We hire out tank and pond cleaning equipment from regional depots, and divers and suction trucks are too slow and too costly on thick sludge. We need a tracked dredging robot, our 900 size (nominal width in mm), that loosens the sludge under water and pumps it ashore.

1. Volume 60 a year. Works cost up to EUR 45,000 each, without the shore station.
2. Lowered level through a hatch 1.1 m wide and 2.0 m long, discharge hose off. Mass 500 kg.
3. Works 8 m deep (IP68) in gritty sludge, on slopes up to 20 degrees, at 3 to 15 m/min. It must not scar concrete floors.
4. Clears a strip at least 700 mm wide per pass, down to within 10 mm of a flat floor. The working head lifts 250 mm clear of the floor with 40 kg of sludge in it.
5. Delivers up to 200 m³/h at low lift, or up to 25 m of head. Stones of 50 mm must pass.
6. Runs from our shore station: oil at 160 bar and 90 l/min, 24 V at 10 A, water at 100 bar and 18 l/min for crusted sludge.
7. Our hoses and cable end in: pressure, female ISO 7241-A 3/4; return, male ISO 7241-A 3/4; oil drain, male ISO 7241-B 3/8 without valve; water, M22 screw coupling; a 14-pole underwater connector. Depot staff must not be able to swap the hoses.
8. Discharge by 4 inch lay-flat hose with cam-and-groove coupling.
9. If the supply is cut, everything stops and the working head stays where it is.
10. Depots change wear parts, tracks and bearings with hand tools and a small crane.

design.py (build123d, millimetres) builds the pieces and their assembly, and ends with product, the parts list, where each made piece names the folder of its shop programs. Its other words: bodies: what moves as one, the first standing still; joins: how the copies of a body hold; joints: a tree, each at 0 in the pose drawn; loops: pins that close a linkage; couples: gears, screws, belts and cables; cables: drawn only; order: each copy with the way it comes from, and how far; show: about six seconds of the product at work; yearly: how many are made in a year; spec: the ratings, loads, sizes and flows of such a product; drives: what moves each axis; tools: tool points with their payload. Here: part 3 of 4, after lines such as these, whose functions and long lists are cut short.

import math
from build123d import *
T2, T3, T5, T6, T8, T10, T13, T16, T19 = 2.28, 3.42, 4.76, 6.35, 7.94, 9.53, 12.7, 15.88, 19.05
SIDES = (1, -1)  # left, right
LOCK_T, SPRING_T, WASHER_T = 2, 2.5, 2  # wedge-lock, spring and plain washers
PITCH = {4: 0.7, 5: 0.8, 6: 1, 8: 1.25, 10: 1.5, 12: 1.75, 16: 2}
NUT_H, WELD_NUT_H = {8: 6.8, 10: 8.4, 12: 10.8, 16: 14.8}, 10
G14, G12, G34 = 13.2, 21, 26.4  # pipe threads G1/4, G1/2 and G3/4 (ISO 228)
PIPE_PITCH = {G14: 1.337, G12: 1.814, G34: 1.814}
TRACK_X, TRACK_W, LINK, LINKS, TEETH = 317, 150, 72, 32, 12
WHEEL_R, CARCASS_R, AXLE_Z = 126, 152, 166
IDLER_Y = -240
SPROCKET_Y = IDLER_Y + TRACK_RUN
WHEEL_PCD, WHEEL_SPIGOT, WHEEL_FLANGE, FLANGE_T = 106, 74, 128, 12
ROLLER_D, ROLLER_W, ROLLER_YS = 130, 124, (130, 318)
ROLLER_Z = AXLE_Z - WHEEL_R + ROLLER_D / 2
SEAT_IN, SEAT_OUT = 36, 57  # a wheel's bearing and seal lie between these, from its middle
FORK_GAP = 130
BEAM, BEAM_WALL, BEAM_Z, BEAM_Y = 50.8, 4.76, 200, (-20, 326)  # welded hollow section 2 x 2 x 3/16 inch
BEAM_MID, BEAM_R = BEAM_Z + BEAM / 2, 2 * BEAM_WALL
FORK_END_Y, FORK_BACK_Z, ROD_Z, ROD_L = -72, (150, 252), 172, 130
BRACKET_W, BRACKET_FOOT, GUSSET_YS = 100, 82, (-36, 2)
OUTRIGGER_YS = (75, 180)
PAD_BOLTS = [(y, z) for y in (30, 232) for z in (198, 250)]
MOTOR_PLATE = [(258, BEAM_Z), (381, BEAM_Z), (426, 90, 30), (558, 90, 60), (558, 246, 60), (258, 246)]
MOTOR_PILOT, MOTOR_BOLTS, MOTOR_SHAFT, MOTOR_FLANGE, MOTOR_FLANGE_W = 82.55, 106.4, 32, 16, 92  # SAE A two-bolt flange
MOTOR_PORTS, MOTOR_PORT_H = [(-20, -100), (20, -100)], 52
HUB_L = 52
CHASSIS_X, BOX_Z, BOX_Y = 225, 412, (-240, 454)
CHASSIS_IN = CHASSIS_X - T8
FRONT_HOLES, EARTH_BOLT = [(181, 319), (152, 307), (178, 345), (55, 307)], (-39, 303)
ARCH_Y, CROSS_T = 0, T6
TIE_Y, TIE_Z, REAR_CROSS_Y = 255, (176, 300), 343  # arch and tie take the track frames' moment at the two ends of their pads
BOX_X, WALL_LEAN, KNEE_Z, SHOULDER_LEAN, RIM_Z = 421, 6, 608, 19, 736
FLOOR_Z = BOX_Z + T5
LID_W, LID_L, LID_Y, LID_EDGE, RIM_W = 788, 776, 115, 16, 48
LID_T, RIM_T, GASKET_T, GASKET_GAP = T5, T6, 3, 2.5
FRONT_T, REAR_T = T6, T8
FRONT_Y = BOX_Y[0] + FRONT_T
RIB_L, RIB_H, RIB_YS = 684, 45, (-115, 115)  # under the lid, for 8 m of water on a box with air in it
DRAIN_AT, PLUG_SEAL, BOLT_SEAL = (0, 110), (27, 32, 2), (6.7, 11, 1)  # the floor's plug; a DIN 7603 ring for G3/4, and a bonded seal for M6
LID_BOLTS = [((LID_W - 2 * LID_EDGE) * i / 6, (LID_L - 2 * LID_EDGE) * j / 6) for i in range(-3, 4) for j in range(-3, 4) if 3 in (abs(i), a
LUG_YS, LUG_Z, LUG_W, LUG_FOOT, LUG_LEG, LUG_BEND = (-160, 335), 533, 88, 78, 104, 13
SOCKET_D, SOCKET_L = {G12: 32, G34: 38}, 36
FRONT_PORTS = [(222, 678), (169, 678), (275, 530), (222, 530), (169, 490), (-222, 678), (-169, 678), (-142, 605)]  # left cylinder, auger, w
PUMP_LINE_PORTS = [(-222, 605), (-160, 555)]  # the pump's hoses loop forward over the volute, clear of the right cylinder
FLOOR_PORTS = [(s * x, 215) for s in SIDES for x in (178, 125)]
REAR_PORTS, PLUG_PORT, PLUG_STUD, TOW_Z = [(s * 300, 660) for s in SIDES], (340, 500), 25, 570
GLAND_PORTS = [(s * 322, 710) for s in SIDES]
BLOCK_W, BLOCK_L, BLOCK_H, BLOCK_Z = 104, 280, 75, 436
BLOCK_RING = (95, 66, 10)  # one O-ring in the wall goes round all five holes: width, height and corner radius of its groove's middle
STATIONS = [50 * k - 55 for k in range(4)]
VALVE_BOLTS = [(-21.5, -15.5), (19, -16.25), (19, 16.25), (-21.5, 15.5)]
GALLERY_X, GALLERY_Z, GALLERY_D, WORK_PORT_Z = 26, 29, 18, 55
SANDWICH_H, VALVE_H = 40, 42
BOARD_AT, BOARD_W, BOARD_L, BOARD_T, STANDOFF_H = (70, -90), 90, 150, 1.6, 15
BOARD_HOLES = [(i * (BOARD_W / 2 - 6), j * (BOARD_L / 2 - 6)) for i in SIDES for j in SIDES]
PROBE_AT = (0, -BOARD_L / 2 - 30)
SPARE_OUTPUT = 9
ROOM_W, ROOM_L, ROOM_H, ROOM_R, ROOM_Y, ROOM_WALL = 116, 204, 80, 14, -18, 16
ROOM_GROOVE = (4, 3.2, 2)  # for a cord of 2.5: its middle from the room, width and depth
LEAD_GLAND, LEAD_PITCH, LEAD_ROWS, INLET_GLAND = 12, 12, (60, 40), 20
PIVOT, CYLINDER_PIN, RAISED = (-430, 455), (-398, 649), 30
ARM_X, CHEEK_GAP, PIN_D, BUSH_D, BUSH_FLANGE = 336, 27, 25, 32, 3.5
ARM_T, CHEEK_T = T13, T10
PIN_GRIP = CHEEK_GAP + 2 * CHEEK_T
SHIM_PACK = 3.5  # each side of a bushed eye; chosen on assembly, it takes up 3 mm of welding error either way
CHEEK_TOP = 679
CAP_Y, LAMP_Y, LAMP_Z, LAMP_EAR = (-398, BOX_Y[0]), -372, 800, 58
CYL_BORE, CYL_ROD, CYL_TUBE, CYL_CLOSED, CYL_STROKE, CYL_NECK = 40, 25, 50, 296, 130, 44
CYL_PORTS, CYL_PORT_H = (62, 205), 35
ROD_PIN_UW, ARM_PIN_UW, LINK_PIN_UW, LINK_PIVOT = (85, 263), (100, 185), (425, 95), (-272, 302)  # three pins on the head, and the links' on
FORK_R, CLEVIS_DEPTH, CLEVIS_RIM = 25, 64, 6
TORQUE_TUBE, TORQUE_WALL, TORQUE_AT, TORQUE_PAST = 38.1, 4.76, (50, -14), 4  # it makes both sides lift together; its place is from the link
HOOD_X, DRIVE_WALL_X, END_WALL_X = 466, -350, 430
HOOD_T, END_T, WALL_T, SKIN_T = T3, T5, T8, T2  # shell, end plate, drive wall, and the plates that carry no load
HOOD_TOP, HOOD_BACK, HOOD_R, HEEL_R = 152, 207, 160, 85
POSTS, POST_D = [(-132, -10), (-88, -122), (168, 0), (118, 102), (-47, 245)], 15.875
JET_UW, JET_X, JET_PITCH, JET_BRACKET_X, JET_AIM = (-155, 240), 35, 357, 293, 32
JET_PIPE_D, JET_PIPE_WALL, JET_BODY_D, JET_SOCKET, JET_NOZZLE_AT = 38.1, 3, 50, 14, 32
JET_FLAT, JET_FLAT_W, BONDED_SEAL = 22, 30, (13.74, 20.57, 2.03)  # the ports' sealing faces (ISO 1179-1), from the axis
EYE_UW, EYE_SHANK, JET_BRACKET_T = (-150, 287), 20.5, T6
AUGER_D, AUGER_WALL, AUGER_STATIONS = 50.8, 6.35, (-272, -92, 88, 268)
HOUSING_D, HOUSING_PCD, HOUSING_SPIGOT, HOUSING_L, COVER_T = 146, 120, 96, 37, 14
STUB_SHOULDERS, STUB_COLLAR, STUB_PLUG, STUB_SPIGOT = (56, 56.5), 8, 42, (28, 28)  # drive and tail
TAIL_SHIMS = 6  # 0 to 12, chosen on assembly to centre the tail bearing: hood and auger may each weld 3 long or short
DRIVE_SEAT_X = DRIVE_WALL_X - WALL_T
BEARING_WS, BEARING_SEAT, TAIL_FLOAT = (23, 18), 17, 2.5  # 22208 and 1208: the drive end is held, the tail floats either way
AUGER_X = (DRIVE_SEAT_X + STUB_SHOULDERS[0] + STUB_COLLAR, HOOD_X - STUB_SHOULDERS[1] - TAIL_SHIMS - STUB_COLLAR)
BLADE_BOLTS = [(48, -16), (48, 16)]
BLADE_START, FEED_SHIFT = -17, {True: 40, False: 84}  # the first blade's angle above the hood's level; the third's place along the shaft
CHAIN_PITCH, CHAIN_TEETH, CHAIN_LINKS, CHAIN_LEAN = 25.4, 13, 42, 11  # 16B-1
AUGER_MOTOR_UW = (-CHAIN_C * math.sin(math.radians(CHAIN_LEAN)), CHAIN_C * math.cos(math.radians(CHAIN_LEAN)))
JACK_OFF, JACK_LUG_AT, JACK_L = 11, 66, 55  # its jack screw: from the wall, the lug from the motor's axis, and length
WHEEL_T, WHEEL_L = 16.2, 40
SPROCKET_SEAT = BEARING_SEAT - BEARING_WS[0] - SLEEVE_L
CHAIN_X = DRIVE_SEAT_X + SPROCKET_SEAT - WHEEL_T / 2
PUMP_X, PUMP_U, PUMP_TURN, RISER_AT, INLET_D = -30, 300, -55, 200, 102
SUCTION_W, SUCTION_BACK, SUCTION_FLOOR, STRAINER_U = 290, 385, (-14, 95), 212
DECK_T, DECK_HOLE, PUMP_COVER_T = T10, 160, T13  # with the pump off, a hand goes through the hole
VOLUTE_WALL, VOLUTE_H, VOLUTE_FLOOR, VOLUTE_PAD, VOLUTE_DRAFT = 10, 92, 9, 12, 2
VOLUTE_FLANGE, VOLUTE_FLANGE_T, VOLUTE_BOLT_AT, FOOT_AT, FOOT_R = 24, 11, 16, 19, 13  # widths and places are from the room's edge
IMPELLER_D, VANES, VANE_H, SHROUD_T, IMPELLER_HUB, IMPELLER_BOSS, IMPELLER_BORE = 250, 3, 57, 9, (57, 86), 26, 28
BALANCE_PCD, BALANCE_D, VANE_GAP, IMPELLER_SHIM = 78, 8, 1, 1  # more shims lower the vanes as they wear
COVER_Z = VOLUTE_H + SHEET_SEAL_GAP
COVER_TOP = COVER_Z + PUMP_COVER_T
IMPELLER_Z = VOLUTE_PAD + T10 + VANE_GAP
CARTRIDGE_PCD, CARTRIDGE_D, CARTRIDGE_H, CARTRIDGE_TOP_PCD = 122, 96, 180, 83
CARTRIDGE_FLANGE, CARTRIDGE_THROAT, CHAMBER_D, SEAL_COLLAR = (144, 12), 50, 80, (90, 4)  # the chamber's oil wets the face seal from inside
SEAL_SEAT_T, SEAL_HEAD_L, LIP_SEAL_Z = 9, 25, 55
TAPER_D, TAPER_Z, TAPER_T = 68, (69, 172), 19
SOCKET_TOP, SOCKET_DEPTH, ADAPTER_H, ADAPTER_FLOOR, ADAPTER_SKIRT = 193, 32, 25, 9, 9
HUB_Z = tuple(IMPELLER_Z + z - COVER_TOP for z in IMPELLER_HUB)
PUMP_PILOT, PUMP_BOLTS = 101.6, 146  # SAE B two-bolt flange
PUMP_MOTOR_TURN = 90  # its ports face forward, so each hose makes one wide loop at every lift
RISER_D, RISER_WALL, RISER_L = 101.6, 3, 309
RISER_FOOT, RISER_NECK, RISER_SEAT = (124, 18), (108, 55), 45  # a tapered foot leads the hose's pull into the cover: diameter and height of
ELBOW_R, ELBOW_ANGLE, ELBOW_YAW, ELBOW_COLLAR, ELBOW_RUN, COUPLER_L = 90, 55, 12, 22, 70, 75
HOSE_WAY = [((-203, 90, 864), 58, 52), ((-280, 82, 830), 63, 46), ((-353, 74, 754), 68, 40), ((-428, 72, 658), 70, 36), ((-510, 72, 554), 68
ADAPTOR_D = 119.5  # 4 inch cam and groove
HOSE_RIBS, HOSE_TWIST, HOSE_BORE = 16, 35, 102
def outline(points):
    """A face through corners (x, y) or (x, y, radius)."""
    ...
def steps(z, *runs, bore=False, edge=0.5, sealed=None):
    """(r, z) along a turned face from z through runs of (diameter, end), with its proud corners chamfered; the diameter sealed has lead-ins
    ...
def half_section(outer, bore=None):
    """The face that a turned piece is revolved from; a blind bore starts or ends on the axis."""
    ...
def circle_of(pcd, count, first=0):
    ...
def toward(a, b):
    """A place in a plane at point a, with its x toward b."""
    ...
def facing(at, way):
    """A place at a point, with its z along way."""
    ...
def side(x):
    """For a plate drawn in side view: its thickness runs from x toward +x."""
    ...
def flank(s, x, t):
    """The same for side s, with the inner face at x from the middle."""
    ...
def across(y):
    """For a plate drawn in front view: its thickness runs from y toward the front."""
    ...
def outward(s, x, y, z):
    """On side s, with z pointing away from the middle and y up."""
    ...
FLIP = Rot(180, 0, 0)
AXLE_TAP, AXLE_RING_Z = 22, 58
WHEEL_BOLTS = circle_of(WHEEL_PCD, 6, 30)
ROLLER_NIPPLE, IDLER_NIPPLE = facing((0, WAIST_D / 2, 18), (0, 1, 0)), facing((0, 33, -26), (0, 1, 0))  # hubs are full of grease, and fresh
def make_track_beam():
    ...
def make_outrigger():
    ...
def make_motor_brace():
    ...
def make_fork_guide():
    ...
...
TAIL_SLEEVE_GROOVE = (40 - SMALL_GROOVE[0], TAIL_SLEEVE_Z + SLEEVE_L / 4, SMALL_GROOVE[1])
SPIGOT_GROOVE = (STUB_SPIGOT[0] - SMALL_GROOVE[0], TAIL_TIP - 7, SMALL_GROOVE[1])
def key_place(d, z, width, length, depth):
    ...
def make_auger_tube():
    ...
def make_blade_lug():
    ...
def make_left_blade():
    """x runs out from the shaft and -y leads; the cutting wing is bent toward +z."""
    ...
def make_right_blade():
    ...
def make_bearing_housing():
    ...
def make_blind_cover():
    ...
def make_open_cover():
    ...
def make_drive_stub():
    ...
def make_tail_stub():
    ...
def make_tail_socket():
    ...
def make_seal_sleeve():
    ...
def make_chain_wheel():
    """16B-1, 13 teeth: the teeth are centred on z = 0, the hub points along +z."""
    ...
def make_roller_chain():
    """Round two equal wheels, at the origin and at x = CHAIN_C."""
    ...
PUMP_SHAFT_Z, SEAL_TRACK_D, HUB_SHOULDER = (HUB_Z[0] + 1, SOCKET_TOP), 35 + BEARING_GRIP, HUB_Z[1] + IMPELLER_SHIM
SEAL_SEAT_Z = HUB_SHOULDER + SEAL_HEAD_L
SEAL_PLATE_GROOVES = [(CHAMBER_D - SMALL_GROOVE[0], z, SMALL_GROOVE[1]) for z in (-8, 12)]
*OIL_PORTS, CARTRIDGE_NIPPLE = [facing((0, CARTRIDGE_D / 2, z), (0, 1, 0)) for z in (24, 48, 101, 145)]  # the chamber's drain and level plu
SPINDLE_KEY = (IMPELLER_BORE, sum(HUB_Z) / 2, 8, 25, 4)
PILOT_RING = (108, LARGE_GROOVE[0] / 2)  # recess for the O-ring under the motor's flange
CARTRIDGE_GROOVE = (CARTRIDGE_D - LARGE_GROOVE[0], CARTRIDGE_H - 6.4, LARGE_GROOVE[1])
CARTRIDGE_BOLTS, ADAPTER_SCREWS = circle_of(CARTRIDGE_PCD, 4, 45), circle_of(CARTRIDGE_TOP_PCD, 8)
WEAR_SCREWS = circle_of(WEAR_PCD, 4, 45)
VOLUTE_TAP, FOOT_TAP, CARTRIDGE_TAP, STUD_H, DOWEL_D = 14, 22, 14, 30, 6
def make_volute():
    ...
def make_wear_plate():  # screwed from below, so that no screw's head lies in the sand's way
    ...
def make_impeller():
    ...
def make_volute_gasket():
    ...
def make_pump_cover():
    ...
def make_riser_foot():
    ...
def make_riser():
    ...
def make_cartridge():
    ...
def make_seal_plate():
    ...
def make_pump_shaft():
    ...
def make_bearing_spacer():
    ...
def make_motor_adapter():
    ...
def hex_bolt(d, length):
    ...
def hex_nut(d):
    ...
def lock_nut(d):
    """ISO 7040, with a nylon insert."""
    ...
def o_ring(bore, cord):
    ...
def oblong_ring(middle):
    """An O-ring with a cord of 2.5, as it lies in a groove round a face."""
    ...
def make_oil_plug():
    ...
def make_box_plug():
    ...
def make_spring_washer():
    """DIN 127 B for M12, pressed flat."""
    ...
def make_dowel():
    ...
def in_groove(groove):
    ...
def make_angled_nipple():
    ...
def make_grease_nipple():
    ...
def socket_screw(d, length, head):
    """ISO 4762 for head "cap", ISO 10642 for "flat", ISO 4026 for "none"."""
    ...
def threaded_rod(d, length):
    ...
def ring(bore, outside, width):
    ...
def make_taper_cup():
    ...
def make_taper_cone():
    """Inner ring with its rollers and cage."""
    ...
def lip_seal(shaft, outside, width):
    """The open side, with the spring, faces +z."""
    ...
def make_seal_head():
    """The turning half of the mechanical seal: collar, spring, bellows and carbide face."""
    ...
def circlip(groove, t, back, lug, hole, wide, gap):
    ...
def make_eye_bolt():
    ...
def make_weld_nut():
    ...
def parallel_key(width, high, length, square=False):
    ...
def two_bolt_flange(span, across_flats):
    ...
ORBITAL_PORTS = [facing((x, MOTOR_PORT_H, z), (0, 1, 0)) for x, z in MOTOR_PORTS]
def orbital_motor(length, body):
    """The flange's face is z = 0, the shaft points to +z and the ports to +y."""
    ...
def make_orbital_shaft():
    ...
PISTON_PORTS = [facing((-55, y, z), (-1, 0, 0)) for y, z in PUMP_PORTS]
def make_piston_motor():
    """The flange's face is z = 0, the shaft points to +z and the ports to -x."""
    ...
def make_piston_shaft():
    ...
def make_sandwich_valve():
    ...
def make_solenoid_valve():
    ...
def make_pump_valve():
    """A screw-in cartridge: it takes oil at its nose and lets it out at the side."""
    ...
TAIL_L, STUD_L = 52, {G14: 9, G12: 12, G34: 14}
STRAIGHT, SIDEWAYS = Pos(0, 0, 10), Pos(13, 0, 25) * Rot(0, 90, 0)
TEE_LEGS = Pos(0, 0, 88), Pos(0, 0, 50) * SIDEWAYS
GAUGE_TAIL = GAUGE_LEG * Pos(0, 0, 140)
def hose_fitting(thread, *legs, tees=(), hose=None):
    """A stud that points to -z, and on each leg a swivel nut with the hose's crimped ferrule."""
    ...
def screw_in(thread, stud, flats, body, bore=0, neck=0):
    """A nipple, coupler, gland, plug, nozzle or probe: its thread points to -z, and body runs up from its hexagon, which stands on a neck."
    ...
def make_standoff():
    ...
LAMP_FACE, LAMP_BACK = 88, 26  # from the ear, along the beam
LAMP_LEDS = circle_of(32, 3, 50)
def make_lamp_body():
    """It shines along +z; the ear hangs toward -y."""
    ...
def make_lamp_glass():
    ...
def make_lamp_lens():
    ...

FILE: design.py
ELBOW_END = Pos(ELBOW_R, 0, ELBOW_COLLAR) * Rot(0, ELBOW_ANGLE, 0) * Pos(-ELBOW_R, 0, 0)
COUPLER_SEAT = ELBOW_END * Pos(0, 0, ELBOW_RUN)


def make_discharge_elbow():
    """A weld socket below, and a 4 inch cam-and-groove adaptor above."""
    with BuildPart() as elbow:
        revolve(half_section(steps(-20, (114, ELBOW_COLLAR), edge=2), steps(-20, (RISER_D + 0.2, 0), (96, ELBOW_COLLAR), bore=True, edge=0.1)), Axis.Z)
        with BuildSketch(Plane.XY.offset(ELBOW_COLLAR)):
            Circle(53)
            Circle(48, mode=Mode.SUBTRACT)
        revolve(axis=Axis((ELBOW_R, 0, ELBOW_COLLAR), (0, 1, 0)), revolution_arc=ELBOW_ANGLE)
        bead = [(53, 0), (55.5, 4, 5), (53, 8)]  # the weld between bend and adaptor
        adaptor = steps(0, (106, ELBOW_RUN - 38), (ADAPTOR_D + 4, ELBOW_RUN - 14), (ADAPTOR_D, ELBOW_RUN + 14), (ADAPTOR_D - 9, ELBOW_RUN + 28), (ADAPTOR_D, ELBOW_RUN + 48), edge=1)
        revolve(ELBOW_END * half_section([*bead, *adaptor[2:]], [(48, 0), (48, ELBOW_RUN + 48)]), Axis(ELBOW_END))
    return elbow.part


def make_cam_coupler():
    with BuildPart() as coupler:
        revolve(half_section(steps(0, (135, 12), (130, COUPLER_L - 10), (116, COUPLER_L), (HOSE_BORE, 2 * COUPLER_L), edge=1.5), steps(0, (ADAPTOR_D + 0.1, 48), (92, 2 * COUPLER_L), bore=True)), Axis.Z)
        for turn in (15, 195):  # cam arms, laid shut, with their pull rings; their cams, which lock in the adaptor's groove, and the gasket are left out
            with BuildSketch(Plane(Rot(0, 0, turn) * Location(Plane.XZ))):
                add(outline([(63, 8), (79, 10, 8), (81, 36, 10), (74, 96, 10), (84, 118), (79, 121), (67, 98, 10), (70, 42), (63, 40)]))
            extrude(amount=8, both=True)
            with Locations(Rot(0, 0, turn) * Pos(79, 0, 127) * Rot(0, 90, 0)):
                Torus(14, 1.5)
    return coupler.part


def make_hose_clamp():
    with BuildPart() as clamp:
        with BuildSketch():
            Circle(HOSE_BORE / 2 + 7)
            with Locations((0, HOSE_BORE / 2 + 12)):
                RectangleRounded(44, 16, 7)
            Circle(HOSE_BORE / 2 + 5, mode=Mode.SUBTRACT)
        extrude(amount=24)
    return clamp.part


RISER_TOP = Pos(PUMP_X, PUMP_U, HOOD_TOP + DECK_T + COVER_TOP + RISER_SEAT + RISER_L) * Rot(0, 0, PUMP_TURN) * Pos(RISER_AT, 0, 0) * Rot(0, 0, 180 + ELBOW_YAW - PUMP_TURN)


def make_discharge_hose():  # it runs on to the shore; only its first length is built
    """The tail of the lay-flat hose, ribbed along its length, as it hangs; in the head's frame."""
    shank = [RISER_TOP * COUPLER_SEAT * Pos(0, 0, z) for z in (COUPLER_L + 8, 2 * COUPLER_L + 2)]
    middles = [shank[1].position] + [Vector(p) for p, _, _ in HOSE_WAY]
    r, aft = HOSE_BORE / 2, Vector(0, 1, 0)
    ways = [Plane(shank[0]).z_dir] * 2 + [(b - a).normalized() for a, b in zip(middles, middles[2:] + middles[-1:])]
    planes = [Plane(origin=p, x_dir=aft - way * way.dot(aft), z_dir=way) for p, way in zip([shank[0].position] + middles, ways)]
    sizes = [(r, r)] * 2 + [(a - 6, b - 6) for _, a, b in HOSE_WAY]

    def rim(plane, a, b, wall, rib):
        turns = [math.pi * k / HOSE_RIBS for k in range(2 * HOSE_RIBS)]
        points = [Vector((a + wall + rib * (k % 2)) * math.cos(t), (b + wall + rib * (k % 2)) * math.sin(t)).rotate(Axis.Z, HOSE_TWIST) for k, t in enumerate(turns)]
        return plane * Wire([Edge.make_spline(points, periodic=True, parameters=list(range(len(points) + 1)))])

    with BuildPart() as hose:
        for wall, rib, mode in ((3, 2, Mode.ADD), (0, 0, Mode.SUBTRACT)):
            rims = [rim(p, *size, wall, rib * (1 + (k > 1))) for k, (p, size) in enumerate(zip(planes, sizes))]
            add([Solid.make_loft(rims[:2]), Solid.make_loft(rims[1:])], mode=mode)
    return hose.part


# ---------------------------------------------------------------- where the pieces stand

ALONG = Rot(-90, 0, 0)  # z toward the rear
IDLERS = [outward(s, TRACK_X, IDLER_Y, AXLE_Z) for s in SIDES]
ROLLERS = [outward(s, TRACK_X, y, ROLLER_Z) for s in SIDES for y in ROLLER_YS]
WHEELS = IDLERS + ROLLERS
WHEEL_ENDS = [wheel * end for wheel in WHEELS for end in (Pos(), FLIP)]
SPROCKET_TURN = Rot(0, 0, 180 / TEETH)
SPROCKETS = [outward(s, TRACK_X - T19 / 2, SPROCKET_Y, AXLE_Z) * SPROCKET_TURN for s in SIDES]
TRAVEL_MOTORS = [outward(s, TRACK_X - BEAM / 2 - T13, SPROCKET_Y, AXLE_Z) for s in SIDES]
RIM = Pos(0, LID_Y, RIM_Z)
LID = RIM * Pos(0, 0, RIM_T + GASKET_GAP)
REAR_Y = BOX_Y[1] + REAR_T
BLOCK = Pos(0, BOX_Y[1] - BLOCK_L / 2, BLOCK_Z)
VALVES = [BLOCK * Pos(0, y, BLOCK_H) for y in STATIONS]
WORK_PORTS = {(k, s): BLOCK * Location(Plane(origin=(s * BLOCK_W / 2, y, WORK_PORT_Z), x_dir=(0, 0, 1), z_dir=(s, 0, 0))) for k, y in enumerate(STATIONS) for s in SIDES}
LIFT_STATION = 1
PUMP_VALVE = BLOCK * Pos(PUMP_CAVITY.position) * Rot(90, 0, 0) * Rot(0, 0, -90)
BOARD = Pos(*BOARD_AT, FLOOR_Z + ROOM_WALL) * Rot(0, 0, 180)
LEAD_GLANDS = [BOARD * port for k, port in enumerate(LEAD_PORTS) if k != SPARE_OUTPUT]

FRONT_SOCKETS, MAIN_SOCKETS = ([facing((x, BOX_Y[0] + FRONT_T / 2, z), (0, -1, 0)) for x, z in ports] for ports in (FRONT_PORTS, PUMP_LINE_PORTS))
SMALL_LINES = (0, 1, 4, 5, 6)  # cylinders and water
FLOOR_SOCKETS = [Pos(*p, BOX_Z + T5 / 2) * Rot(0, 0, 90) * FLIP for p in FLOOR_PORTS]
REAR_SOCKETS = [facing((x, BOX_Y[1] + REAR_T / 2, z), (0, 1, 0)) for x, z in REAR_PORTS]
PLUG_SOCKETS = [Pos(*DRAIN_AT, FLOOR_Z - SOCKET_L / 2) * FLIP, LID * Pos(0, 0, SOCKET_L / 2)]  # both are flush inside
OUTSIDE, INSIDE = Pos(0, 0, SOCKET_L / 2), FLIP * Pos(0, 0, SOCKET_L / 2)
GLANDS = [facing((x, BOX_Y[0], z), (0, -1, 0)) for x, z in GLAND_PORTS]
UMBILICAL = facing((PLUG_PORT[0], REAR_Y, PLUG_PORT[1]), (0, 1, 0))
LAMPS = [Location(Plane(origin=(s * ARM_X, LAMP_Y, LAMP_Z), x_dir=(1, 0, 0), z_dir=(0, -1, 0))) for s in SIDES]
LAMP_FEET = [Pos(s * ARM_X, LAMP_Y, CHEEK_TOP + T8) * Rot(0, 0, 90 - 90 * s) * Pos(0, -LAMP_Y, 0) for s in SIDES]

CYL_WAY = Vector(0, *ROD_PIN) - Vector(0, *CYLINDER_PIN)
CYL_OUT = CYL_WAY.length - CYL_CLOSED
CYLINDERS = [Location(Plane(origin=(s * ARM_X, *CYLINDER_PIN), x_dir=CYL_WAY, z_dir=CYL_WAY.cross(Vector(1, 0, 0)))) for s in SIDES]
CYL_ELBOWS = [c * Pos(x, 0, CYL_PORT_H) * Rot(0, 0, turn) for s, c in zip(SIDES, CYLINDERS) for x, turn in zip(CYL_PORTS, (0, -90 * s))]
HINGES = [*[outward(s, ARM_X, *at) for at in (PIVOT, CYLINDER_PIN, ROD_PIN, ARM_PIN) for s in SIDES],  # z points to the pin's head; the two between the tracks go in from the middle
          *[outward(s, s * x, *at) * turn for at, turn in ((LINK_PIN, Pos()), (LINK_PIVOT, FLIP)) for s, x in zip(SIDES, LINK_XS)]]
PINS = [place * Pos(0, 0, PIN_GRIP / 2) * FLIP for place in HINGES]
PIN_NIPPLES = [Location(Plane(origin=(place * Pos(0, 0, PIN_END)).position, x_dir=(0, 0, -1), z_dir=Plane(place).z_dir)) for place in PINS]
BUSHES = [place * end * Pos(0, 0, -ARM_T / 2) for place in HINGES[:2] + HINGES[4:] for end in (FLIP, Pos())]
SHIMS = [place * end * Pos(0, 0, CHEEK_GAP / 2 - SHIM_PACK) for place in HINGES[:2] + HINGES[6:] for end in (Pos(), FLIP)]
ARMS = [side(s * ARM_X) * toward(ARM_PIN, PIVOT) for s in SIDES]
LINK_LINE = toward(LINK_PIN, LINK_PIVOT)
FORK_SIDES = Pos(0, 0, CHEEK_GAP / 2), Pos(0, 0, -PIN_GRIP / 2)

SHOES = [HEAD * Location(Plane(origin=(s * SHOE_X, SHOE_AT.X, SHOE_AT.Y), x_dir=(0, SKID_WAY.X, SKID_WAY.Y), z_dir=(0, SKID_WAY.Y, -SKID_WAY.X))) for s in SIDES]
AUGER_TURN = Rot(0, 0, 180 + CHAIN_LEAN)
DRIVE_HOUSING = HEAD * side(DRIVE_SEAT_X)
TAIL_HOUSING = HEAD * side(HOOD_X) * FLIP * Rot(0, 0, -2 * math.degrees(math.atan2(*HOUSING_BOLTS[0][::-1])))
HOUSINGS = [DRIVE_HOUSING, TAIL_HOUSING]
WELD_NUTS = [place * Pos(*p, t) for place, t in zip(HOUSINGS, (WALL_T, END_T)) for p in HOUSING_BOLTS]
HOUSING_WASHERS = [place * Pos(*p, -FLANGE_T - t) * FLIP for place, t in zip(HOUSINGS, (OPEN_COVER_T, COVER_T)) for p in HOUSING_BOLTS]
STUBS = [DRIVE_HOUSING * AUGER_TURN, HEAD * side(HOOD_X) * AUGER_TURN * FLIP]
LUGS = [HEAD * side(x + (k == 2) * FEED_SHIFT[x > PUMP_X]) * Rot(0, 0, 180 - BLADE_START + 120 * k) for x in AUGER_STATIONS for k in range(3)]
BENT_LEFT = [k == 1 or (k == 2 and x > PUMP_X) for x in AUGER_STATIONS for k in range(3)]  # the third blade of each ring feeds the strainer
AUGER_MOTOR = HEAD * outward(-1, -DRIVE_WALL_X, *AUGER_MOTOR_UW)
JACK = HEAD * side(DRIVE_WALL_X) * CHAIN_LINE * Rot(90, 0, 0)  # z runs down the chain, y out from the wall
JACK_TIP = -(Rot(0, 0, CHAIN_LEAN) * two_bolt_flange(MOTOR_BOLTS, MOTOR_FLANGE_W)).bounding_box().min.Y
CHAIN_WHEELS = [HEAD * side(CHAIN_X) * AUGER_TURN * FLIP, HEAD * side(CHAIN_X) * CHAIN_LINE]
AUGER_PORTS = [HEAD * Pos(DRIVE_WALL_X - z, AUGER_MOTOR_UW[0] + x, AUGER_MOTOR_UW[1] + MOTOR_PORT_H) for x, z in MOTOR_PORTS]
JET = HEAD * side(JET_X) * Pos(*JET_UW) * Rot(0, 0, -90 - JET_AIM)
JET_BODIES = [JET * end * Pos(0, 0, JET_PITCH - JET_NOZZLE_AT) for end in (Pos(), FLIP)] + [JET * Pos(0, 0, -JET_NOZZLE_AT)]
JET_PORTS = [body * JET_NOZZLE_PORT for body in JET_BODIES] + [JET_BODIES[2] * JET_INLET_PORT]
*NOZZLES, WATER_INLET = [port * Pos(0, 0, BONDED_SEAL[2]) for port in JET_PORTS]

DECK = HEAD * Pos(PUMP_X, PUMP_U, HOOD_TOP)
PUMP = DECK * Pos(0, 0, DECK_T) * Rot(0, 0, PUMP_TURN)
BEARING_STACK = DECK * Pos(0, 0, DECK_T + COVER_TOP)
ADAPTER_FACE = BEARING_STACK * Pos(0, 0, CARTRIDGE_H + ADAPTER_H)
PUMP_MOTOR = ADAPTER_FACE * Rot(0, 0, PUMP_MOTOR_TURN) * FLIP
DISCHARGE = HEAD * RISER_TOP
WHEEL_NIPPLES = [place * IDLER_NIPPLE for place in IDLERS] + [place * ROLLER_NIPPLE for place in ROLLERS]
HEAD_NIPPLES = [*[place * Pos(0, 0, -FLANGE_T) * nipple for place, nipple in zip(HOUSINGS, COVER_NIPPLES)], BEARING_STACK * CARTRIDGE_NIPPLE]
HUB_ENDS = [*[place * Pos(0, 0, HUB_L - FLANGE_T) for place in SPROCKETS], STUBS[0] * Pos(0, 0, SPROCKET_SEAT - WHEEL_L) * FLIP, BEARING_STACK * Pos(0, 0, HUB_Z[0]) * FLIP]
TRAVEL_PORTS = [motor * port for motor in TRAVEL_MOTORS for port in ORBITAL_PORTS]
MANIFOLD_ENDS = [port for (k, s), port in WORK_PORTS.items() if k != LIFT_STATION]
HOSE_ENDS = {
    "manifold": MANIFOLD_ENDS,
    "front outside": [p * OUTSIDE for k, p in enumerate(FRONT_SOCKETS) if k not in SMALL_LINES],
    "front inside": [p * INSIDE for p in FRONT_SOCKETS],
    "floor": [p * INSIDE for p in FLOOR_SOCKETS],
    "rear": [p * INSIDE for p in REAR_SOCKETS],
    "travel": TRAVEL_PORTS,
    "pump": [PUMP_MOTOR * PISTON_PORTS[2]],
}
PUMP_LINE_ENDS = [BLOCK * PUMP_FEED, BLOCK * PUMP_RETURN, *[p * end for end in (INSIDE, OUTSIDE) for p in MAIN_SOCKETS], *[PUMP_MOTOR * p for p in PISTON_PORTS[:2]]]

if __name__ == "__main__":
    track_beam, outrigger, fork_guide, roller_bracket, frame_gusset = make_track_beam(), make_outrigger(), make_fork_guide(), make_roller_bracket(), make_frame_gusset()
    frame_pad, motor_plate, tension_lug, fork_cheek, fork_back = make_frame_pad(), make_motor_plate(), make_tension_lug(), make_fork_cheek(), make_fork_back()
    roller, axle, collar, idler_hub, idler_disc = make_roller(), make_axle(), make_axle_collar(), make_idler_hub(), make_idler_disc()
    sprocket, sprocket_hub, end_washer, track = make_track_sprocket(), make_sprocket_hub(), make_end_washer(), make_rubber_track()
    chassis_side, lifting_lug, lift_cheek, cheek_cap = make_chassis_side(), make_lifting_lug(), make_lift_cheek(), make_cheek_cap()
    lid_rib, motor_brace, grease_nipple, oil_plug, dowel, sleeve = make_lid_rib(), make_motor_brace(), make_grease_nipple(), make_oil_plug(), make_dowel(), make_seal_sleeve()
    axle_ring, cover_ring, sleeve_ring, lock_nut10, weld_stud = o_ring(17, 1.5), o_ring(77, 1.5), o_ring(37, 1.5), lock_nut(10), threaded_rod(10, STUD_H)
    lamp_bracket, lamp_body, lamp_glass, lamp_lens = make_lamp_bracket(), make_lamp_body(), make_lamp_glass(), make_lamp_lens()
    pin, bush, arm, barrel, rod = make_pivot_pin(), make_pivot_bush(), make_lift_arm(), make_cylinder_barrel(), make_cylinder_rod()
    clevis_cheek, clevis_back, hood_ear, link_plate, tube_cap, link_lug, chassis_lug = make_clevis_cheek(), make_clevis_back(), make_hood_ear(), make_link_plate(), make_tube_cap(), make_link_lug(), make_chassis_lug()
    angled_nipple, spring_washer, washer10, box_plug, plug_seal, bolt_seal = make_angled_nipple(), make_spring_washer(), ring(10.5, 20, WASHER_T), make_box_plug(), ring(*PLUG_SEAL), ring(*BOLT_SEAL)
    post, suction_cheek, jet_bracket, jet_pipe, jet_cap = make_cover_post(), make_suction_cheek(), make_jet_bracket(), make_jet_pipe(), make_jet_cap()
    blade_lug, left_blade, right_blade, housing, chain_wheel = make_blade_lug(), make_left_blade(), make_right_blade(), make_bearing_housing(), make_chain_wheel()
    travel_motor, orbital_shaft, sandwich, valve, standoff = orbital_motor(194, 103), make_orbital_shaft(), make_sandwich_valve(), make_solenoid_valve(), make_standoff()
    taper_cup, taper_cone, pin_clip, shim_pack = make_taper_cup(), make_taper_cone(), circlip(PIN_GROOVE[0], 1.2, 3, 4.4, 2, 4, 4.2), ring(PIN_D + 0.2, 35, SHIM_PACK)
    wheel_inner, wheel_outer, wheel_seal = ring(20, 28.6, 14), ring(28.7, 47, 14), lip_seal(28, 47, 7)
    auger_seal, bonded_seal = lip_seal(45, 62, 8), ring(*BONDED_SEAL)
    m6x16, m8x16, m8x20, m8x25, m10x25, m10x30 = (hex_bolt(*size) for size in ((6, 16), (8, 16), (8, 20), (8, 25), (10, 25), (10, 30)))
    m12x20, m12x30, m12x35, m12x45 = (hex_bolt(12, length) for length in (20, 30, 35, 45))
    nut10, nut12, nut16, weld_nut, tension_rod = hex_nut(10), hex_nut(12), hex_nut(16), make_weld_nut(), threaded_rod(16, ROD_L)
    cap4x8, cap5x16, cap5x90, cap6x12, cap6x20, cap10x25, cap12x30, cap12x35 = (socket_screw(*size, "cap") for size in ((4, 8), (5, 16), (5, 90), (6, 12), (6, 20), (10, 25), (12, 30), (12, 35)))
    grub8x20, lock_washer = socket_screw(8, 20, "none"), ring(10.7, 16.6, LOCK_T)
    skid_shoe, shoe_screw, shoe_nut = make_skid_shoe(), socket_screw(8, 25, "flat"), lock_nut(8)
    hose_end, main_end, hose_elbow, small_elbow, hose_tee = hose_fitting(G12, STRAIGHT), hose_fitting(G34, STRAIGHT), hose_fitting(G12, SIDEWAYS), hose_fitting(G14, SIDEWAYS), hose_fitting(G12, *TEE_LEGS)
    socket, main_socket = ring(G12, SOCKET_D[G12], SOCKET_L), ring(G34, SOCKET_D[G34], SOCKET_L)
    lead_gland = screw_in(LEAD_GLAND, 6, 14, [(11.6, 10), (14, 19)], 6.5)
    reducer, gland, nozzle = hose_fitting(G12, STRAIGHT, hose=G14), screw_in(16, 8, 20, [(15, 11), (19, 25)], 7), screw_in(G14, 11, 22, [(20, 18), (15, 26)], 1)

    assembly = Compound(children=[
        make_box_tub(),  # Box tub-1
        across(FRONT_Y) * make_box_front(),  # Box front-1
        across(REAR_Y) * make_box_rear(),  # Box rear-1
        side(-T13 / 2) * Pos(REAR_Y, TOW_Z) * make_umbilical_lug(),  # Umbilical lug-1
        RIM * make_box_rim(),  # Box rim-1
        RIM * Pos(0, 0, RIM_T) * make_lid_gasket(),  # Lid gasket-1
        LID * make_lid(),  # Lid-1
        *[LID * across(y + T10 / 2) * lid_rib for y in RIB_YS],  # Lid rib
        *[LID * Pos(*p, LID_T) * m10x30 for p in LID_BOLTS],  # Lid bolt
        *[RIM * Pos(*p) * FLIP * lock_nut10 for p in LID_BOLTS],  # Lid nut
        *[outward(s, BOX_X, y, BOX_Z) * Rot(-WALL_LEAN, 0, 0) * Pos(0, LUG_Z - BOX_Z, 0) * lifting_lug for s in SIDES for y in LUG_YS],  # Lifting lug
        *[flank(s, CHASSIS_IN, T8) * chassis_side for s in SIDES],  # Chassis side
        across(FRONT_Y + T8) * make_front_cross_plate(),  # Front cross plate-1
        across(FRONT_Y) * Pos(*EARTH_BOLT) * hex_bolt(10, 16),  # Earthing bolt-1
        across(ARCH_Y + CROSS_T) * make_cross_plate(),  # Cross plate-1
        across(TIE_Y + CROSS_T) * make_cross_tie(),  # Cross tie-1
        across(REAR_CROSS_Y + CROSS_T) * make_rear_cross_plate(),  # Rear cross plate-1
        make_motor_guard(),  # Motor guard-1
        *[flank(s, x, CHEEK_T) * lift_cheek for s in SIDES for x in (ARM_X - PIN_GRIP / 2, ARM_X + CHEEK_GAP / 2)],  # Lift cheek
        *[foot * Pos(0, 0, -T8) * cheek_cap if s > 0 else Pos(s * ARM_X, 0, CHEEK_TOP + T8) * Rot(0, 180, 0) * cheek_cap for s, foot in zip(SIDES, LAMP_FEET)],  # Cheek cap

        *[Pos(s * TRACK_X, BEAM_Y[0], BEAM_MID) * ALONG * track_beam for s in SIDES],  # Track beam
        *[outward(s, CHASSIS_X + T13, y, BEAM_MID) * outrigger for s in SIDES for y in OUTRIGGER_YS],  # Outrigger
        *[flank(s, CHASSIS_X, T13) * frame_pad for s in SIDES],  # Frame pad
        *[outward(s, CHASSIS_IN, *p) * FLIP * m12x20 for s in SIDES for p in PAD_BOLTS],  # Pad bolt
        *[Pos(s * TRACK_X, y, 0) * roller_bracket for s in SIDES for y in ROLLER_YS],  # Roller bracket
        *[Pos(s * (TRACK_X + BEAM / 2), y + g + s * T8 / 2, BEAM_Z) * Rot(0, 0, 90 - 90 * s) * across(0) * frame_gusset for s in SIDES for y in ROLLER_YS for g in GUSSET_YS],  # Frame gusset
        *[flank(s, TRACK_X - BEAM / 2 - T13, T13) * motor_plate for s in SIDES],  # Motor plate
        *[Pos(s * (TRACK_X - BEAM - T13), MOTOR_PLATE[0][0], BEAM_MID) * ALONG * motor_brace for s in SIDES],  # Motor brace
        *[Pos(s * TRACK_X, 0, 0) * across(BEAM_Y[0] + 6 + T19) * tension_lug for s in SIDES],  # Tension lug
        *[flank(s, x, T8) * fork_cheek for s in SIDES for x in (TRACK_X - FORK_GAP / 2 - T8, TRACK_X + FORK_GAP / 2)],  # Fork cheek
        *[Pos(s * TRACK_X, 0, 0) * across(FORK_END_Y) * fork_back for s in SIDES],  # Fork back
        *[Pos(s * TRACK_X, FORK_END_Y, BEAM_MID) * ALONG * fork_guide for s in SIDES],  # Fork guide
        *[Pos(s * TRACK_X, FORK_END_Y - T13 + ROD_L, ROD_Z) * ALONG * tension_rod for s in SIDES],  # Tension rod
        *[Pos(s * TRACK_X, y, ROD_Z) * ALONG * nut16 for s in SIDES for y in (FORK_END_Y, BEAM_Y[0] + 6 - NUT_H[16], BEAM_Y[0] + 6 + T19)],  # Tension nut
        *[place * idler_hub for place in IDLERS],  # Idler hub
        *[place * Pos(0, 0, -T19 / 2) * idler_disc for place in IDLERS],  # Idler disc
        *[place * Pos(*p, -T19 / 2) * FLIP * m10x30 for place in IDLERS for p in WHEEL_BOLTS],  # Idler bolt
        *[place * roller for place in ROLLERS],  # Roller
        *[place * axle for place in WHEELS],  # Axle
        *[end * Pos(0, 0, SEAT_IN) * wheel_inner for end in WHEEL_ENDS],  # Wheel bearing inner
        *[end * Pos(0, 0, SEAT_IN) * wheel_outer for end in WHEEL_ENDS],  # Wheel bearing outer
        *[end * Pos(0, 0, SEAT_IN + 14) * wheel_seal for end in WHEEL_ENDS],  # Wheel seal
        *[end * Pos(0, 0, AXLE_RING_Z) * axle_ring for end in WHEEL_ENDS],  # Axle O-ring
        *[end * Pos(0, 0, SEAT_IN + 14) * collar for end in WHEEL_ENDS],  # Axle collar
        *[end * Pos(0, 0, FORK_GAP / 2 + T8) * spring_washer for end in WHEEL_ENDS],  # Axle washer
        *[end * Pos(0, 0, FORK_GAP / 2 + T8 + SPRING_T) * m12x30 for end in WHEEL_ENDS],  # Axle bolt
        *[place * sprocket for place in SPROCKETS],  # Track sprocket
        *[place * Pos(0, 0, -FLANGE_T) * sprocket_hub for place in SPROCKETS],  # Sprocket hub
        *[place * Pos(*p, T19) * m10x30 for place in SPROCKETS for p in WHEEL_BOLTS],  # Sprocket bolt
        *[place * travel_motor for place in TRAVEL_MOTORS],  # Travel motor
        *[place * SPROCKET_TURN * orbital_shaft for place in TRAVEL_MOTORS],  # Travel motor shaft
        *[place * Pos(*p, -MOTOR_FLANGE) * FLIP * cap12x30 for place in TRAVEL_MOTORS for p in circle_of(MOTOR_BOLTS, 2)],  # Motor screw
        *[side(s * TRACK_X) * Pos(IDLER_Y, AXLE_Z) * track for s in SIDES],  # Rubber track

        BLOCK * make_manifold(),  # Manifold-1
        across(BOX_Y[1] + ROOM_GROOVE[2] / 2) * Pos(0, BLOCK_Z + BLOCK_H / 2) * oblong_ring(RectangleRounded(*BLOCK_RING).face()),  # Manifold O-ring-1
        *[BLOCK * place * Pos(0, 0, REAR_T) * m10x25 for place in BLOCK_TAPS],  # Manifold bolt
        PUMP_VALVE * make_pump_valve(),  # Pump valve-1
        VALVES[0] * sandwich,  # Relief valve-1
        VALVES[LIFT_STATION] * sandwich,  # Holding valve-1
        *[place * sandwich for place in VALVES[2:]],  # Counterbalance valve
        *[place * Pos(0, 0, SANDWICH_H) * valve for place in VALVES],  # Solenoid valve
        *[place * Pos(*p, SANDWICH_H + VALVE_H) * cap5x90 for place in VALVES for p in VALVE_BOLTS],  # Valve screw
        BOARD * make_junction_box(),  # Junction box-1
        *[BOARD * Pos(*p, -ROOM_WALL - T5) * FLIP * bolt_seal for p in ROOM_FEET],  # Bolt seal
        *[BOARD * Pos(*p, -ROOM_WALL - T5 - BOLT_SEAL[2]) * FLIP * m6x16 for p in ROOM_FEET],  # Junction box bolt
        BOARD * Pos(0, 0, ROOM_H - ROOM_GROOVE[2] / 2) * oblong_ring(room_edge(ROOM_GROOVE[0])),  # Junction O-ring-1
        BOARD * Pos(0, 0, ROOM_H) * make_junction_lid(),  # Junction lid-1
        *[BOARD * Pos(*p, ROOM_H + T6) * cap5x16 for p in ROOM_SCREWS],  # Junction lid screw
        *[place * lead_gland for place in LEAD_GLANDS],  # Lead gland
        BOARD * INLET_PORT * screw_in(INLET_GLAND, 7, 24, [(20.5, 11), (24, 24)], 13),  # Inlet gland-1
        BOARD * LEAD_PORTS[SPARE_OUTPUT] * screw_in(LEAD_GLAND, 6, 14, []),  # Test plug-1
        *[BOARD * Pos(*p) * standoff for p in BOARD_HOLES],  # Standoff
        BOARD * Pos(0, 0, STANDOFF_H) * make_junction_board(),  # Junction board-1
        *[BOARD * Pos(*p, STANDOFF_H + BOARD_T) * cap4x8 for p in BOARD_HOLES],  # Board screw
        BOARD * Pos(*PROBE_AT) * screw_in(8, 8, 17, [(16, 36)]),  # Leak probe-1
        *[place * Pos(0, 0, -SOCKET_L / 2) * socket for place in FRONT_SOCKETS + FLOOR_SOCKETS + REAR_SOCKETS],  # Wall socket
        *[place * Pos(0, 0, -SOCKET_L / 2) * main_socket for place in MAIN_SOCKETS + PLUG_SOCKETS],  # Main socket
        *[place * OUTSIDE * plug_seal for place in PLUG_SOCKETS],  # Plug seal
        *[place * OUTSIDE * Pos(0, 0, PLUG_SEAL[2]) * box_plug for place in PLUG_SOCKETS],  # Box plug
        *[place * hose_end for places in HOSE_ENDS.values() for place in places],  # Hose end
        *[place * main_end for place in PUMP_LINE_ENDS],  # Main hose end
        *[FRONT_SOCKETS[k] * OUTSIDE * reducer for k in SMALL_LINES],  # Reducing hose end
        *[place * hose_elbow for place in [p * OUTSIDE for p in FLOOR_SOCKETS] + AUGER_PORTS[1:]],  # Hose elbow
        *[WORK_PORTS[LIFT_STATION, s] * hose_tee for s in SIDES],  # Hose tee
        *[place * small_elbow for place in CYL_ELBOWS],  # Cylinder elbow
        AUGER_PORTS[0] * hose_fitting(G12, GAUGE_TAIL, tees=(78, 122)),  # Test-point elbow-1
        WATER_INLET * hose_fitting(G14, STRAIGHT),  # Water hose end-1
        REAR_SOCKETS[0] * OUTSIDE * screw_in(G12, 12, 27, [(22, 30), (14, 40)], 8),  # Quick nipple-1
        REAR_SOCKETS[1] * OUTSIDE * screw_in(G12, 12, 27, [(27, 22), (35, 58)], 13),  # Drain coupler-1
        BLOCK * MAIN_PORTS[1] * screw_in(G34, 14, 32, [(30, 26), (25, 32), (29, 50)], 14, REAR_T + 4),  # Main nipple-1
        BLOCK * MAIN_PORTS[0] * screw_in(G34, 14, 32, [(36, 40), (46, 76)], 14, REAR_T + 4),  # Return coupler-1
        *[place * gland for place in GLANDS],  # Cable gland
        UMBILICAL * screw_in(25, PLUG_STUD, 32, [(31, 22), (27, 40)]),  # Umbilical connector-1
        *[foot * lamp_bracket for foot in LAMP_FEET],  # Lamp bracket
        *[foot * Pos(*p, T5) * cap6x12 for foot in LAMP_FEET for p in LAMP_SCREWS],  # Bracket screw
        *[place * lamp_body for place in LAMPS],  # Lamp
        *[place * Pos(0, 0, LAMP_FACE - 12) * lamp_glass for place in LAMPS],  # Lamp glass
        *[place * Pos(*p, LAMP_FACE - 12) * lamp_lens for place in LAMPS for p in LAMP_LEDS],  # Lamp lens
        *[outward(s, ARM_X + LAMP_LEG_X, LAMP_Y, LAMP_PIVOT_Z) * m8x16 for s in SIDES],  # Lamp bolt

        *[place * barrel for place in CYLINDERS],  # Cylinder barrel
        *[place * Pos(CYL_OUT, 0, 0) * rod for place in CYLINDERS],  # Cylinder rod
        *[place * pin for place in PINS],  # Pivot pin
        *[place * Pos(0, 0, PIN_GROOVE[1]) * pin_clip for place in PINS],  # Pin circlip
        *[place * grease_nipple for place in PIN_NIPPLES[:10] + WHEEL_NIPPLES + HEAD_NIPPLES],  # Grease nipple
        *[place * angled_nipple for place in PIN_NIPPLES[10:]],  # Angled nipple
        *[place * bush for place in BUSHES],  # Pivot bush
        *[place * shim_pack for place in SHIMS],  # Pivot shim
        *[place * Pos(0, 0, -ARM_T / 2) * arm for place in ARMS],  # Lift arm
        *[place * side(CLEVIS_DEPTH) * clevis_back for place in ARMS],  # Clevis back
        *[place * cheek * clevis_cheek for place in ARMS for cheek in FORK_SIDES],  # Clevis cheek
        *[HEAD * flank(s, ARM_X - ARM_T / 2, ARM_T) * hood_ear for s in SIDES],  # Hood ear
        *[side(x - ARM_T / 2) * chassis_lug for x in LINK_XS],  # Chassis lug
        *[side(x) * LINK_LINE * cheek * link_plate for x in LINK_XS for cheek in FORK_SIDES],  # Link plate
        side(PUMP_X - TORQUE_L / 2) * LINK_LINE * Pos(*TORQUE_AT) * make_torque_tube(),  # Torque tube-1
        *[side(x) * LINK_LINE * Pos(*TORQUE_AT) * tube_cap for x in (PUMP_X + TORQUE_L / 2, PUMP_X - TORQUE_L / 2 - SKIN_T)],  # Tube cap
        *[HEAD * side(x - ARM_T / 2) * link_lug for x in LINK_XS],  # Link lug

        HEAD * side(DRIVE_WALL_X) * make_hood_shell(),  # Hood shell-1
        HEAD * side(HOOD_X - END_T) * make_end_plate(),  # End plate-1
        HEAD * side(END_WALL_X) * make_end_liner(),  # End liner-1
        HEAD * side(HOOD_X - END_T - SKID_W) * make_end_band(),  # End band-1
        DRIVE_HOUSING * make_drive_wall(),  # Drive wall-1

        HEAD * side(SKIN_T - HOOD_X) * make_case_nose(),  # Case nose-1
        HEAD * side(SKIN_T - HOOD_X) * make_case_crown(),  # Case crown-1
        HEAD * side(SKIN_T - HOOD_X) * make_case_back(),  # Case back-1
        *[place * skid_shoe for place in SHOES],  # Skid shoe
        *[place * Pos(x, 0, SHOE_T - SHOE_SINK) * shoe_screw for place in SHOES for x in SHOE_SCREWS],  # Shoe screw
        *[place * Pos(x, 0, -HOOD_T) * FLIP * shoe_nut for place in SHOES for x in SHOE_SCREWS],  # Shoe nut
        *[DRIVE_HOUSING * Pos(*p) * FLIP * post for p in POSTS],  # Cover post
        HEAD * side(-HOOD_X) * make_case_cover(),  # Case cover-1
        *[HEAD * side(-HOOD_X) * Pos(*p) * FLIP * m8x16 for p in POSTS],  # Cover bolt
        *[HEAD * Pos(PUMP_X, 0, 0) * flank(s, SUCTION_W / 2, T3) * suction_cheek for s in SIDES],  # Suction cheek
        HEAD * side(PUMP_X - SUCTION_W / 2) * make_suction_floor(),  # Suction floor-1
        HEAD * Pos(PUMP_X, 0, 0) * across(STRAINER_U + T5) * make_strainer(),  # Strainer-1
        DECK * make_pump_deck(),  # Pump deck-1
        *[HEAD * Pos(JET_X, 0, 0) * flank(s, JET_BRACKET_X, JET_BRACKET_T) * jet_bracket for s in SIDES],  # Jet bracket
        HEAD * side(JET_X + JET_BRACKET_X) * Pos(*EYE_UW) * Rot(0, 0, 75) * FLIP * make_eye_bolt(),  # Lashing eye-1
        HEAD * side(JET_X + JET_BRACKET_X + JET_BRACKET_T) * Pos(*EYE_UW) * nut12,  # Eye nut-1
        *[JET * end * Pos(0, 0, JET_NOZZLE_AT - JET_SOCKET) * jet_pipe for end in (Pos(), FLIP)],  # Jet pipe
        *[place * jet_cap for place in JET_BODIES[:2]],  # Jet cap
        JET_BODIES[2] * make_jet_collar(),  # Jet collar-1
        *[place * bonded_seal for place in JET_PORTS],  # Bonded seal
        *[place * nozzle for place in NOZZLES],  # Jet nozzle

        HEAD * side(AUGER_X[0]) * AUGER_TURN * make_auger_tube(),  # Auger tube-1
        *[place * blade_lug for place in LUGS],  # Blade lug
        *[place * Pos(0, 0, T8) * left_blade for place, left in zip(LUGS, BENT_LEFT) if left],  # Left blade
        *[place * right_blade for place, left in zip(LUGS, BENT_LEFT) if not left],  # Right blade
        *[place * Pos(*p, 0 if left else -T6) * FLIP * m10x30 for place, left in zip(LUGS, BENT_LEFT) for p in BLADE_BOLTS],  # Blade bolt
        *[place * Pos(*p, T8 + T6 * left) * lock_nut10 for place, left in zip(LUGS, BENT_LEFT) for p in BLADE_BOLTS],  # Blade nut
        STUBS[0] * make_drive_stub(),  # Drive stub-1
        STUBS[1] * make_tail_stub(),  # Tail stub-1
        STUBS[1] * Pos(0, 0, STUB_SHOULDERS[1]) * ring(STUB_SPIGOT[0] + 0.2, 40, TAIL_SHIMS),  # Tail shim-1
        STUBS[1] * Pos(0, 0, STUB_SHOULDERS[1] + TAIL_SHIMS) * make_tail_socket(),  # Tail socket-1
        STUBS[1] * in_groove(SPIGOT_GROOVE) * o_ring(25, 1.5),  # Spigot O-ring-1
        STUBS[1] * Pos(0, 0, TAIL_SCREW_Z) * FLIP * socket_screw(12, 100, "cap"),  # Tail screw-1
        *[place * housing for place in HOUSINGS],  # Bearing housing
        DRIVE_HOUSING * Pos(0, 0, BEARING_Z[0]) * ring(40, 53.6, BEARING_WS[0]),  # Drive bearing inner-1
        DRIVE_HOUSING * Pos(0, 0, BEARING_Z[0]) * ring(53.7, 80, BEARING_WS[0]),  # Drive bearing outer-1
        TAIL_HOUSING * Pos(0, 0, BEARING_Z[1]) * ring(40, 53.6, BEARING_WS[1]),  # Auger bearing inner-1
        TAIL_HOUSING * Pos(0, 0, BEARING_Z[1]) * ring(53.7, 80, BEARING_WS[1]),  # Auger bearing outer-1
        *[place * Pos(0, 0, z) * auger_seal for place in HOUSINGS for z in (HOUSING_THROAT[1], HOUSING_THROAT[1] + 8)],  # Auger seal
        DRIVE_HOUSING * Pos(0, 0, COVER_THROAT[1] - FLANGE_T) * FLIP * auger_seal,  # Auger seal-5
        TAIL_HOUSING * Pos(0, 0, BEARING_Z[1] - 1.75) * circlip(TAIL_GROOVE[0], 1.75, 4.4, 6, 2.5, 5, 5.6),  # Stub circlip-1
        DRIVE_HOUSING * Pos(0, 0, -FLANGE_T) * make_open_cover(),  # Open cover-1
        TAIL_HOUSING * Pos(0, 0, -FLANGE_T) * make_blind_cover(),  # Blind cover-1
        *[place * Pos(0, 0, -FLANGE_T) * in_groove(COVER_GROOVE) * cover_ring for place in HOUSINGS],  # Cover O-ring
        *[place * spring_washer for place in HOUSING_WASHERS],  # Housing washer
        *[place * Pos(0, 0, SPRING_T) * m12x45 for place in HOUSING_WASHERS],  # Housing bolt
        *[place * weld_nut for place in WELD_NUTS],  # Weld nut
        *[STUBS[0] * in_groove(groove) * sleeve_ring for groove in SLEEVE_GROOVES],  # Sleeve O-ring
        STUBS[1] * in_groove(TAIL_SLEEVE_GROOVE) * sleeve_ring,  # Sleeve O-ring-3
        *[STUBS[0] * Pos(0, 0, z) * sleeve for z in SLEEVE_ZS],  # Seal sleeve
        STUBS[1] * Pos(0, 0, TAIL_SLEEVE_Z) * sleeve,  # Seal sleeve-3
        STUBS[0] * key_place(MOTOR_SHAFT, *DRIVE_KEY) * Pos(1, 0, 0) * parallel_key(10, 8, 32, square=True),  # Stub key-1
        *[place * chain_wheel for place in CHAIN_WHEELS],  # Chain wheel
        *[place * facing((0, MOTOR_SHAFT / 2 + 20, 23), (0, 1, 0)) * grub8x20 for place in CHAIN_WHEELS],  # Set screw
        HEAD * side(CHAIN_X) * Rot(0, 0, 90 + CHAIN_LEAN) * make_roller_chain(),  # Roller chain-1
        AUGER_MOTOR * orbital_motor(166, 87),  # Auger motor-1
        AUGER_MOTOR * Rot(0, 0, 180 - CHAIN_LEAN) * orbital_shaft,  # Auger motor shaft-1
        *[AUGER_MOTOR * Pos(*p, -MOTOR_FLANGE) * FLIP * cap12x35 for p in circle_of(MOTOR_BOLTS, 2)],  # Auger motor screw
        DRIVE_HOUSING * Pos(*AUGER_MOTOR_UW, -T10) * make_nut_plate(),  # Nut plate-1
        JACK * Pos(0, 0, JACK_LUG_AT) * make_jack_lug(),  # Jack lug-1
        JACK * Pos(0, JACK_OFF, JACK_TIP + JACK_L) * hex_bolt(10, JACK_L),  # Jack screw-1
        JACK * Pos(0, JACK_OFF, JACK_LUG_AT + T13) * nut10,  # Jack nut-1

        PUMP * make_volute(),  # Volute-1
        *[DECK * Pos(p) * FLIP * cap10x25 for p in DECK_SCREWS],  # Foot screw
        *[PUMP * Pos(*p, VOLUTE_H - VOLUTE_FLANGE_T) * dowel for p in VOLUTE_DOWELS],  # Cover dowel
        PUMP * Pos(0, 0, VOLUTE_PAD) * make_wear_plate(),  # Wear plate-1
        *[PUMP * Pos(*p) * FLIP * m8x20 for p in WEAR_SCREWS],  # Wear plate screw
        PUMP * Pos(0, 0, VOLUTE_H) * make_volute_gasket(),  # Volute gasket-1
        PUMP * Pos(0, 0, COVER_Z) * make_pump_cover(),  # Pump cover-1
        *[PUMP * Pos(*p, COVER_TOP) * m8x25 for p in VOLUTE_BOLTS],  # Volute bolt
        PUMP * Pos(RISER_AT, 0, COVER_TOP) * make_riser_foot(),  # Riser foot-1
        PUMP * Pos(RISER_AT, 0, COVER_TOP + RISER_SEAT) * make_riser(),  # Riser-1
        BEARING_STACK * make_cartridge(),  # Cartridge-1
        *[BEARING_STACK * Pos(*p, STUD_H) * weld_stud for p in CARTRIDGE_BOLTS],  # Cartridge stud
        *[BEARING_STACK * Pos(*p, CARTRIDGE_FLANGE[1]) * washer10 for p in CARTRIDGE_BOLTS],  # Cartridge washer
        *[BEARING_STACK * Pos(*p, CARTRIDGE_FLANGE[1] + WASHER_T) * lock_nut10 for p in CARTRIDGE_BOLTS],  # Cartridge nut
        *[BEARING_STACK * place * oil_plug for place in OIL_PORTS],  # Oil plug
        *[BLOCK * way * oil_plug for way in CROSS_WAYS],  # Oil plug
        BEARING_STACK * make_seal_plate(),  # Seal plate-1
        *[BEARING_STACK * in_groove(groove) * cover_ring for groove in SEAL_PLATE_GROOVES],  # Seal plate O-ring
        BEARING_STACK * in_groove(CARTRIDGE_GROOVE) * o_ring(92, 2.5),  # Cartridge O-ring-1
        BEARING_STACK * Pos(0, 0, CARTRIDGE_H + ADAPTER_H - PILOT_RING[1] / 2) * o_ring(100, 2.5),  # Pump O-ring-1
        BEARING_STACK * make_pump_shaft(),  # Pump shaft-1
        *[BEARING_STACK * place * taper_cup for place in (Pos(0, 0, TAPER_Z[0]), Pos(0, 0, TAPER_Z[1]) * FLIP)],  # Taper bearing cup
        *[BEARING_STACK * place * taper_cone for place in (Pos(0, 0, TAPER_Z[0]), Pos(0, 0, TAPER_Z[1]) * FLIP)],  # Taper bearing cone
        BEARING_STACK * Pos(0, 0, LIP_SEAL_Z + 7) * FLIP * lip_seal(40, 62, 7),  # Pump lip seal-1
        BEARING_STACK * Pos(0, 0, SEAL_SEAT_Z) * ring(37, 50.04, SEAL_SEAT_T),  # Seal seat-1
        BEARING_STACK * Pos(0, 0, HUB_SHOULDER) * make_seal_head(),  # Seal head-1
        BEARING_STACK * key_place(*SPINDLE_KEY) * parallel_key(8, 7, 25),  # Pump key-1
        BEARING_STACK * Pos(0, 0, HUB_Z[1]) * ring(IMPELLER_BORE + 0.2, 40, IMPELLER_SHIM),  # Impeller shim-1
        DECK * Pos(0, 0, DECK_T + IMPELLER_Z) * make_impeller(),  # Impeller-1
        *[place * end_washer for place in HUB_ENDS],  # End washer
        *[place * Pos(0, 0, T6) * lock_washer for place in HUB_ENDS],  # Lock washer
        *[place * Pos(0, 0, T6 + LOCK_T) * m10x25 for place in HUB_ENDS],  # End bolt
        BEARING_STACK * make_bearing_spacer(),  # Bearing spacer-1
        BEARING_STACK * Pos(0, 0, CARTRIDGE_H) * Rot(0, 0, PUMP_MOTOR_TURN - 90) * make_motor_adapter(),  # Motor adapter-1
        *[BEARING_STACK * Pos(*p, CARTRIDGE_H + ADAPTER_FLOOR) * cap6x20 for p in ADAPTER_SCREWS],  # Adapter screw
        PUMP_MOTOR * make_piston_motor(),  # Pump motor-1
        ADAPTER_FACE * FLIP * make_piston_shaft(),  # Pump motor shaft-1
        *[PUMP_MOTOR * Pos(*p, -MOTOR_FLANGE) * FLIP * m12x35 for p in circle_of(PUMP_BOLTS, 2, 90)],  # Pump motor bolt
        DISCHARGE * make_discharge_elbow(),  # Discharge elbow-1
        DISCHARGE * COUPLER_SEAT * make_cam_coupler(),  # Cam coupler-1
        HEAD * make_discharge_hose(),  # Discharge hose-1
        DISCHARGE * COUPLER_SEAT * Pos(0, 0, 2 * COUPLER_L - 34) * Rot(0, 0, 180) * make_hose_clamp(),  # Hose clamp-1
    ])


# ---------------------------------------------------------------- the product

YELLOW = "#e39a22 paint"
S235, S355, C45, STAINLESS, ALUMINIUM = "mild steel S235", "structural steel S355", "steel C45", "stainless steel 304", "aluminium 6061-T6"
X, Y, Z = Vector(1, 0, 0), Vector(0, 1, 0), Vector(0, 0, 1)
AFT, ALOFT = Plane(HEAD).y_dir, Plane(HEAD).z_dir


def made(material, finish, *names):
    return {name: {"folder": name.lower().replace(" ", "_"), "material": material, "finish": finish} for name in names}


def bought(name, material, finish, grams, *threads, **more):
    return {"bought": name, "material": material, "finish": finish, "grams": grams, **({"threads": list(threads)} if threads else {}), **more}


def thread(male, d, depth, at=Pos(), pitch=None):
    """A thread that runs down the -z of a place."""
    return {"male": male, "d": d, "pitch": pitch or PIPE_PITCH.get(d) or PITCH[d], "from": at.position, "to": (at * Pos(0, 0, -depth)).position}


def fitting(name, size, grams):
    return bought(name, PLATED, "zinc steel", grams, thread(True, size, STUD_L[size]))


def some(name, *numbers):
    return [f"{name}-{n}" for n in numbers]


def lot(name, count, k=0):
    """The k-th run of count copies."""
    return some(name, *range(k * count + 1, (k + 1) * count + 1))


def hose_ends(where):
    first = sum(len(HOSE_ENDS[key]) for key in list(HOSE_ENDS)[:list(HOSE_ENDS).index(where)])
    return some("Hose end", *range(first + 1, first + len(HOSE_ENDS[where]) + 1))


def pins(*numbers):
    """Pivot pins with their circlips and nipples."""
    return [copy for n in numbers for copy in (f"Pivot pin-{n}", f"Pin circlip-{n}", PIN_NIPPLE_NAMES[n - 1])]


def joined(how, one, *others):
    return [[one, other, how] for other in others]


def put(copies, way, travel):
    return {"put": [copies] if isinstance(copies, str) else copies, "from": way, "travel": travel}


def lead(copies, *moves):
    """A way in of several straight moves, from the copies' place outward."""
    return {"put": [copies] if isinstance(copies, str) else copies, "path": list(moves)}


def fit(names, places, travel):
    """One step for each copy, along the z of its place."""
    return [put(name, Plane(place).z_dir, travel) for name, place in zip(names, places)]


def group(name, *steps):
    return {"group": name, "steps": list(steps)}


def first(copy):
    return {"put": [copy]}
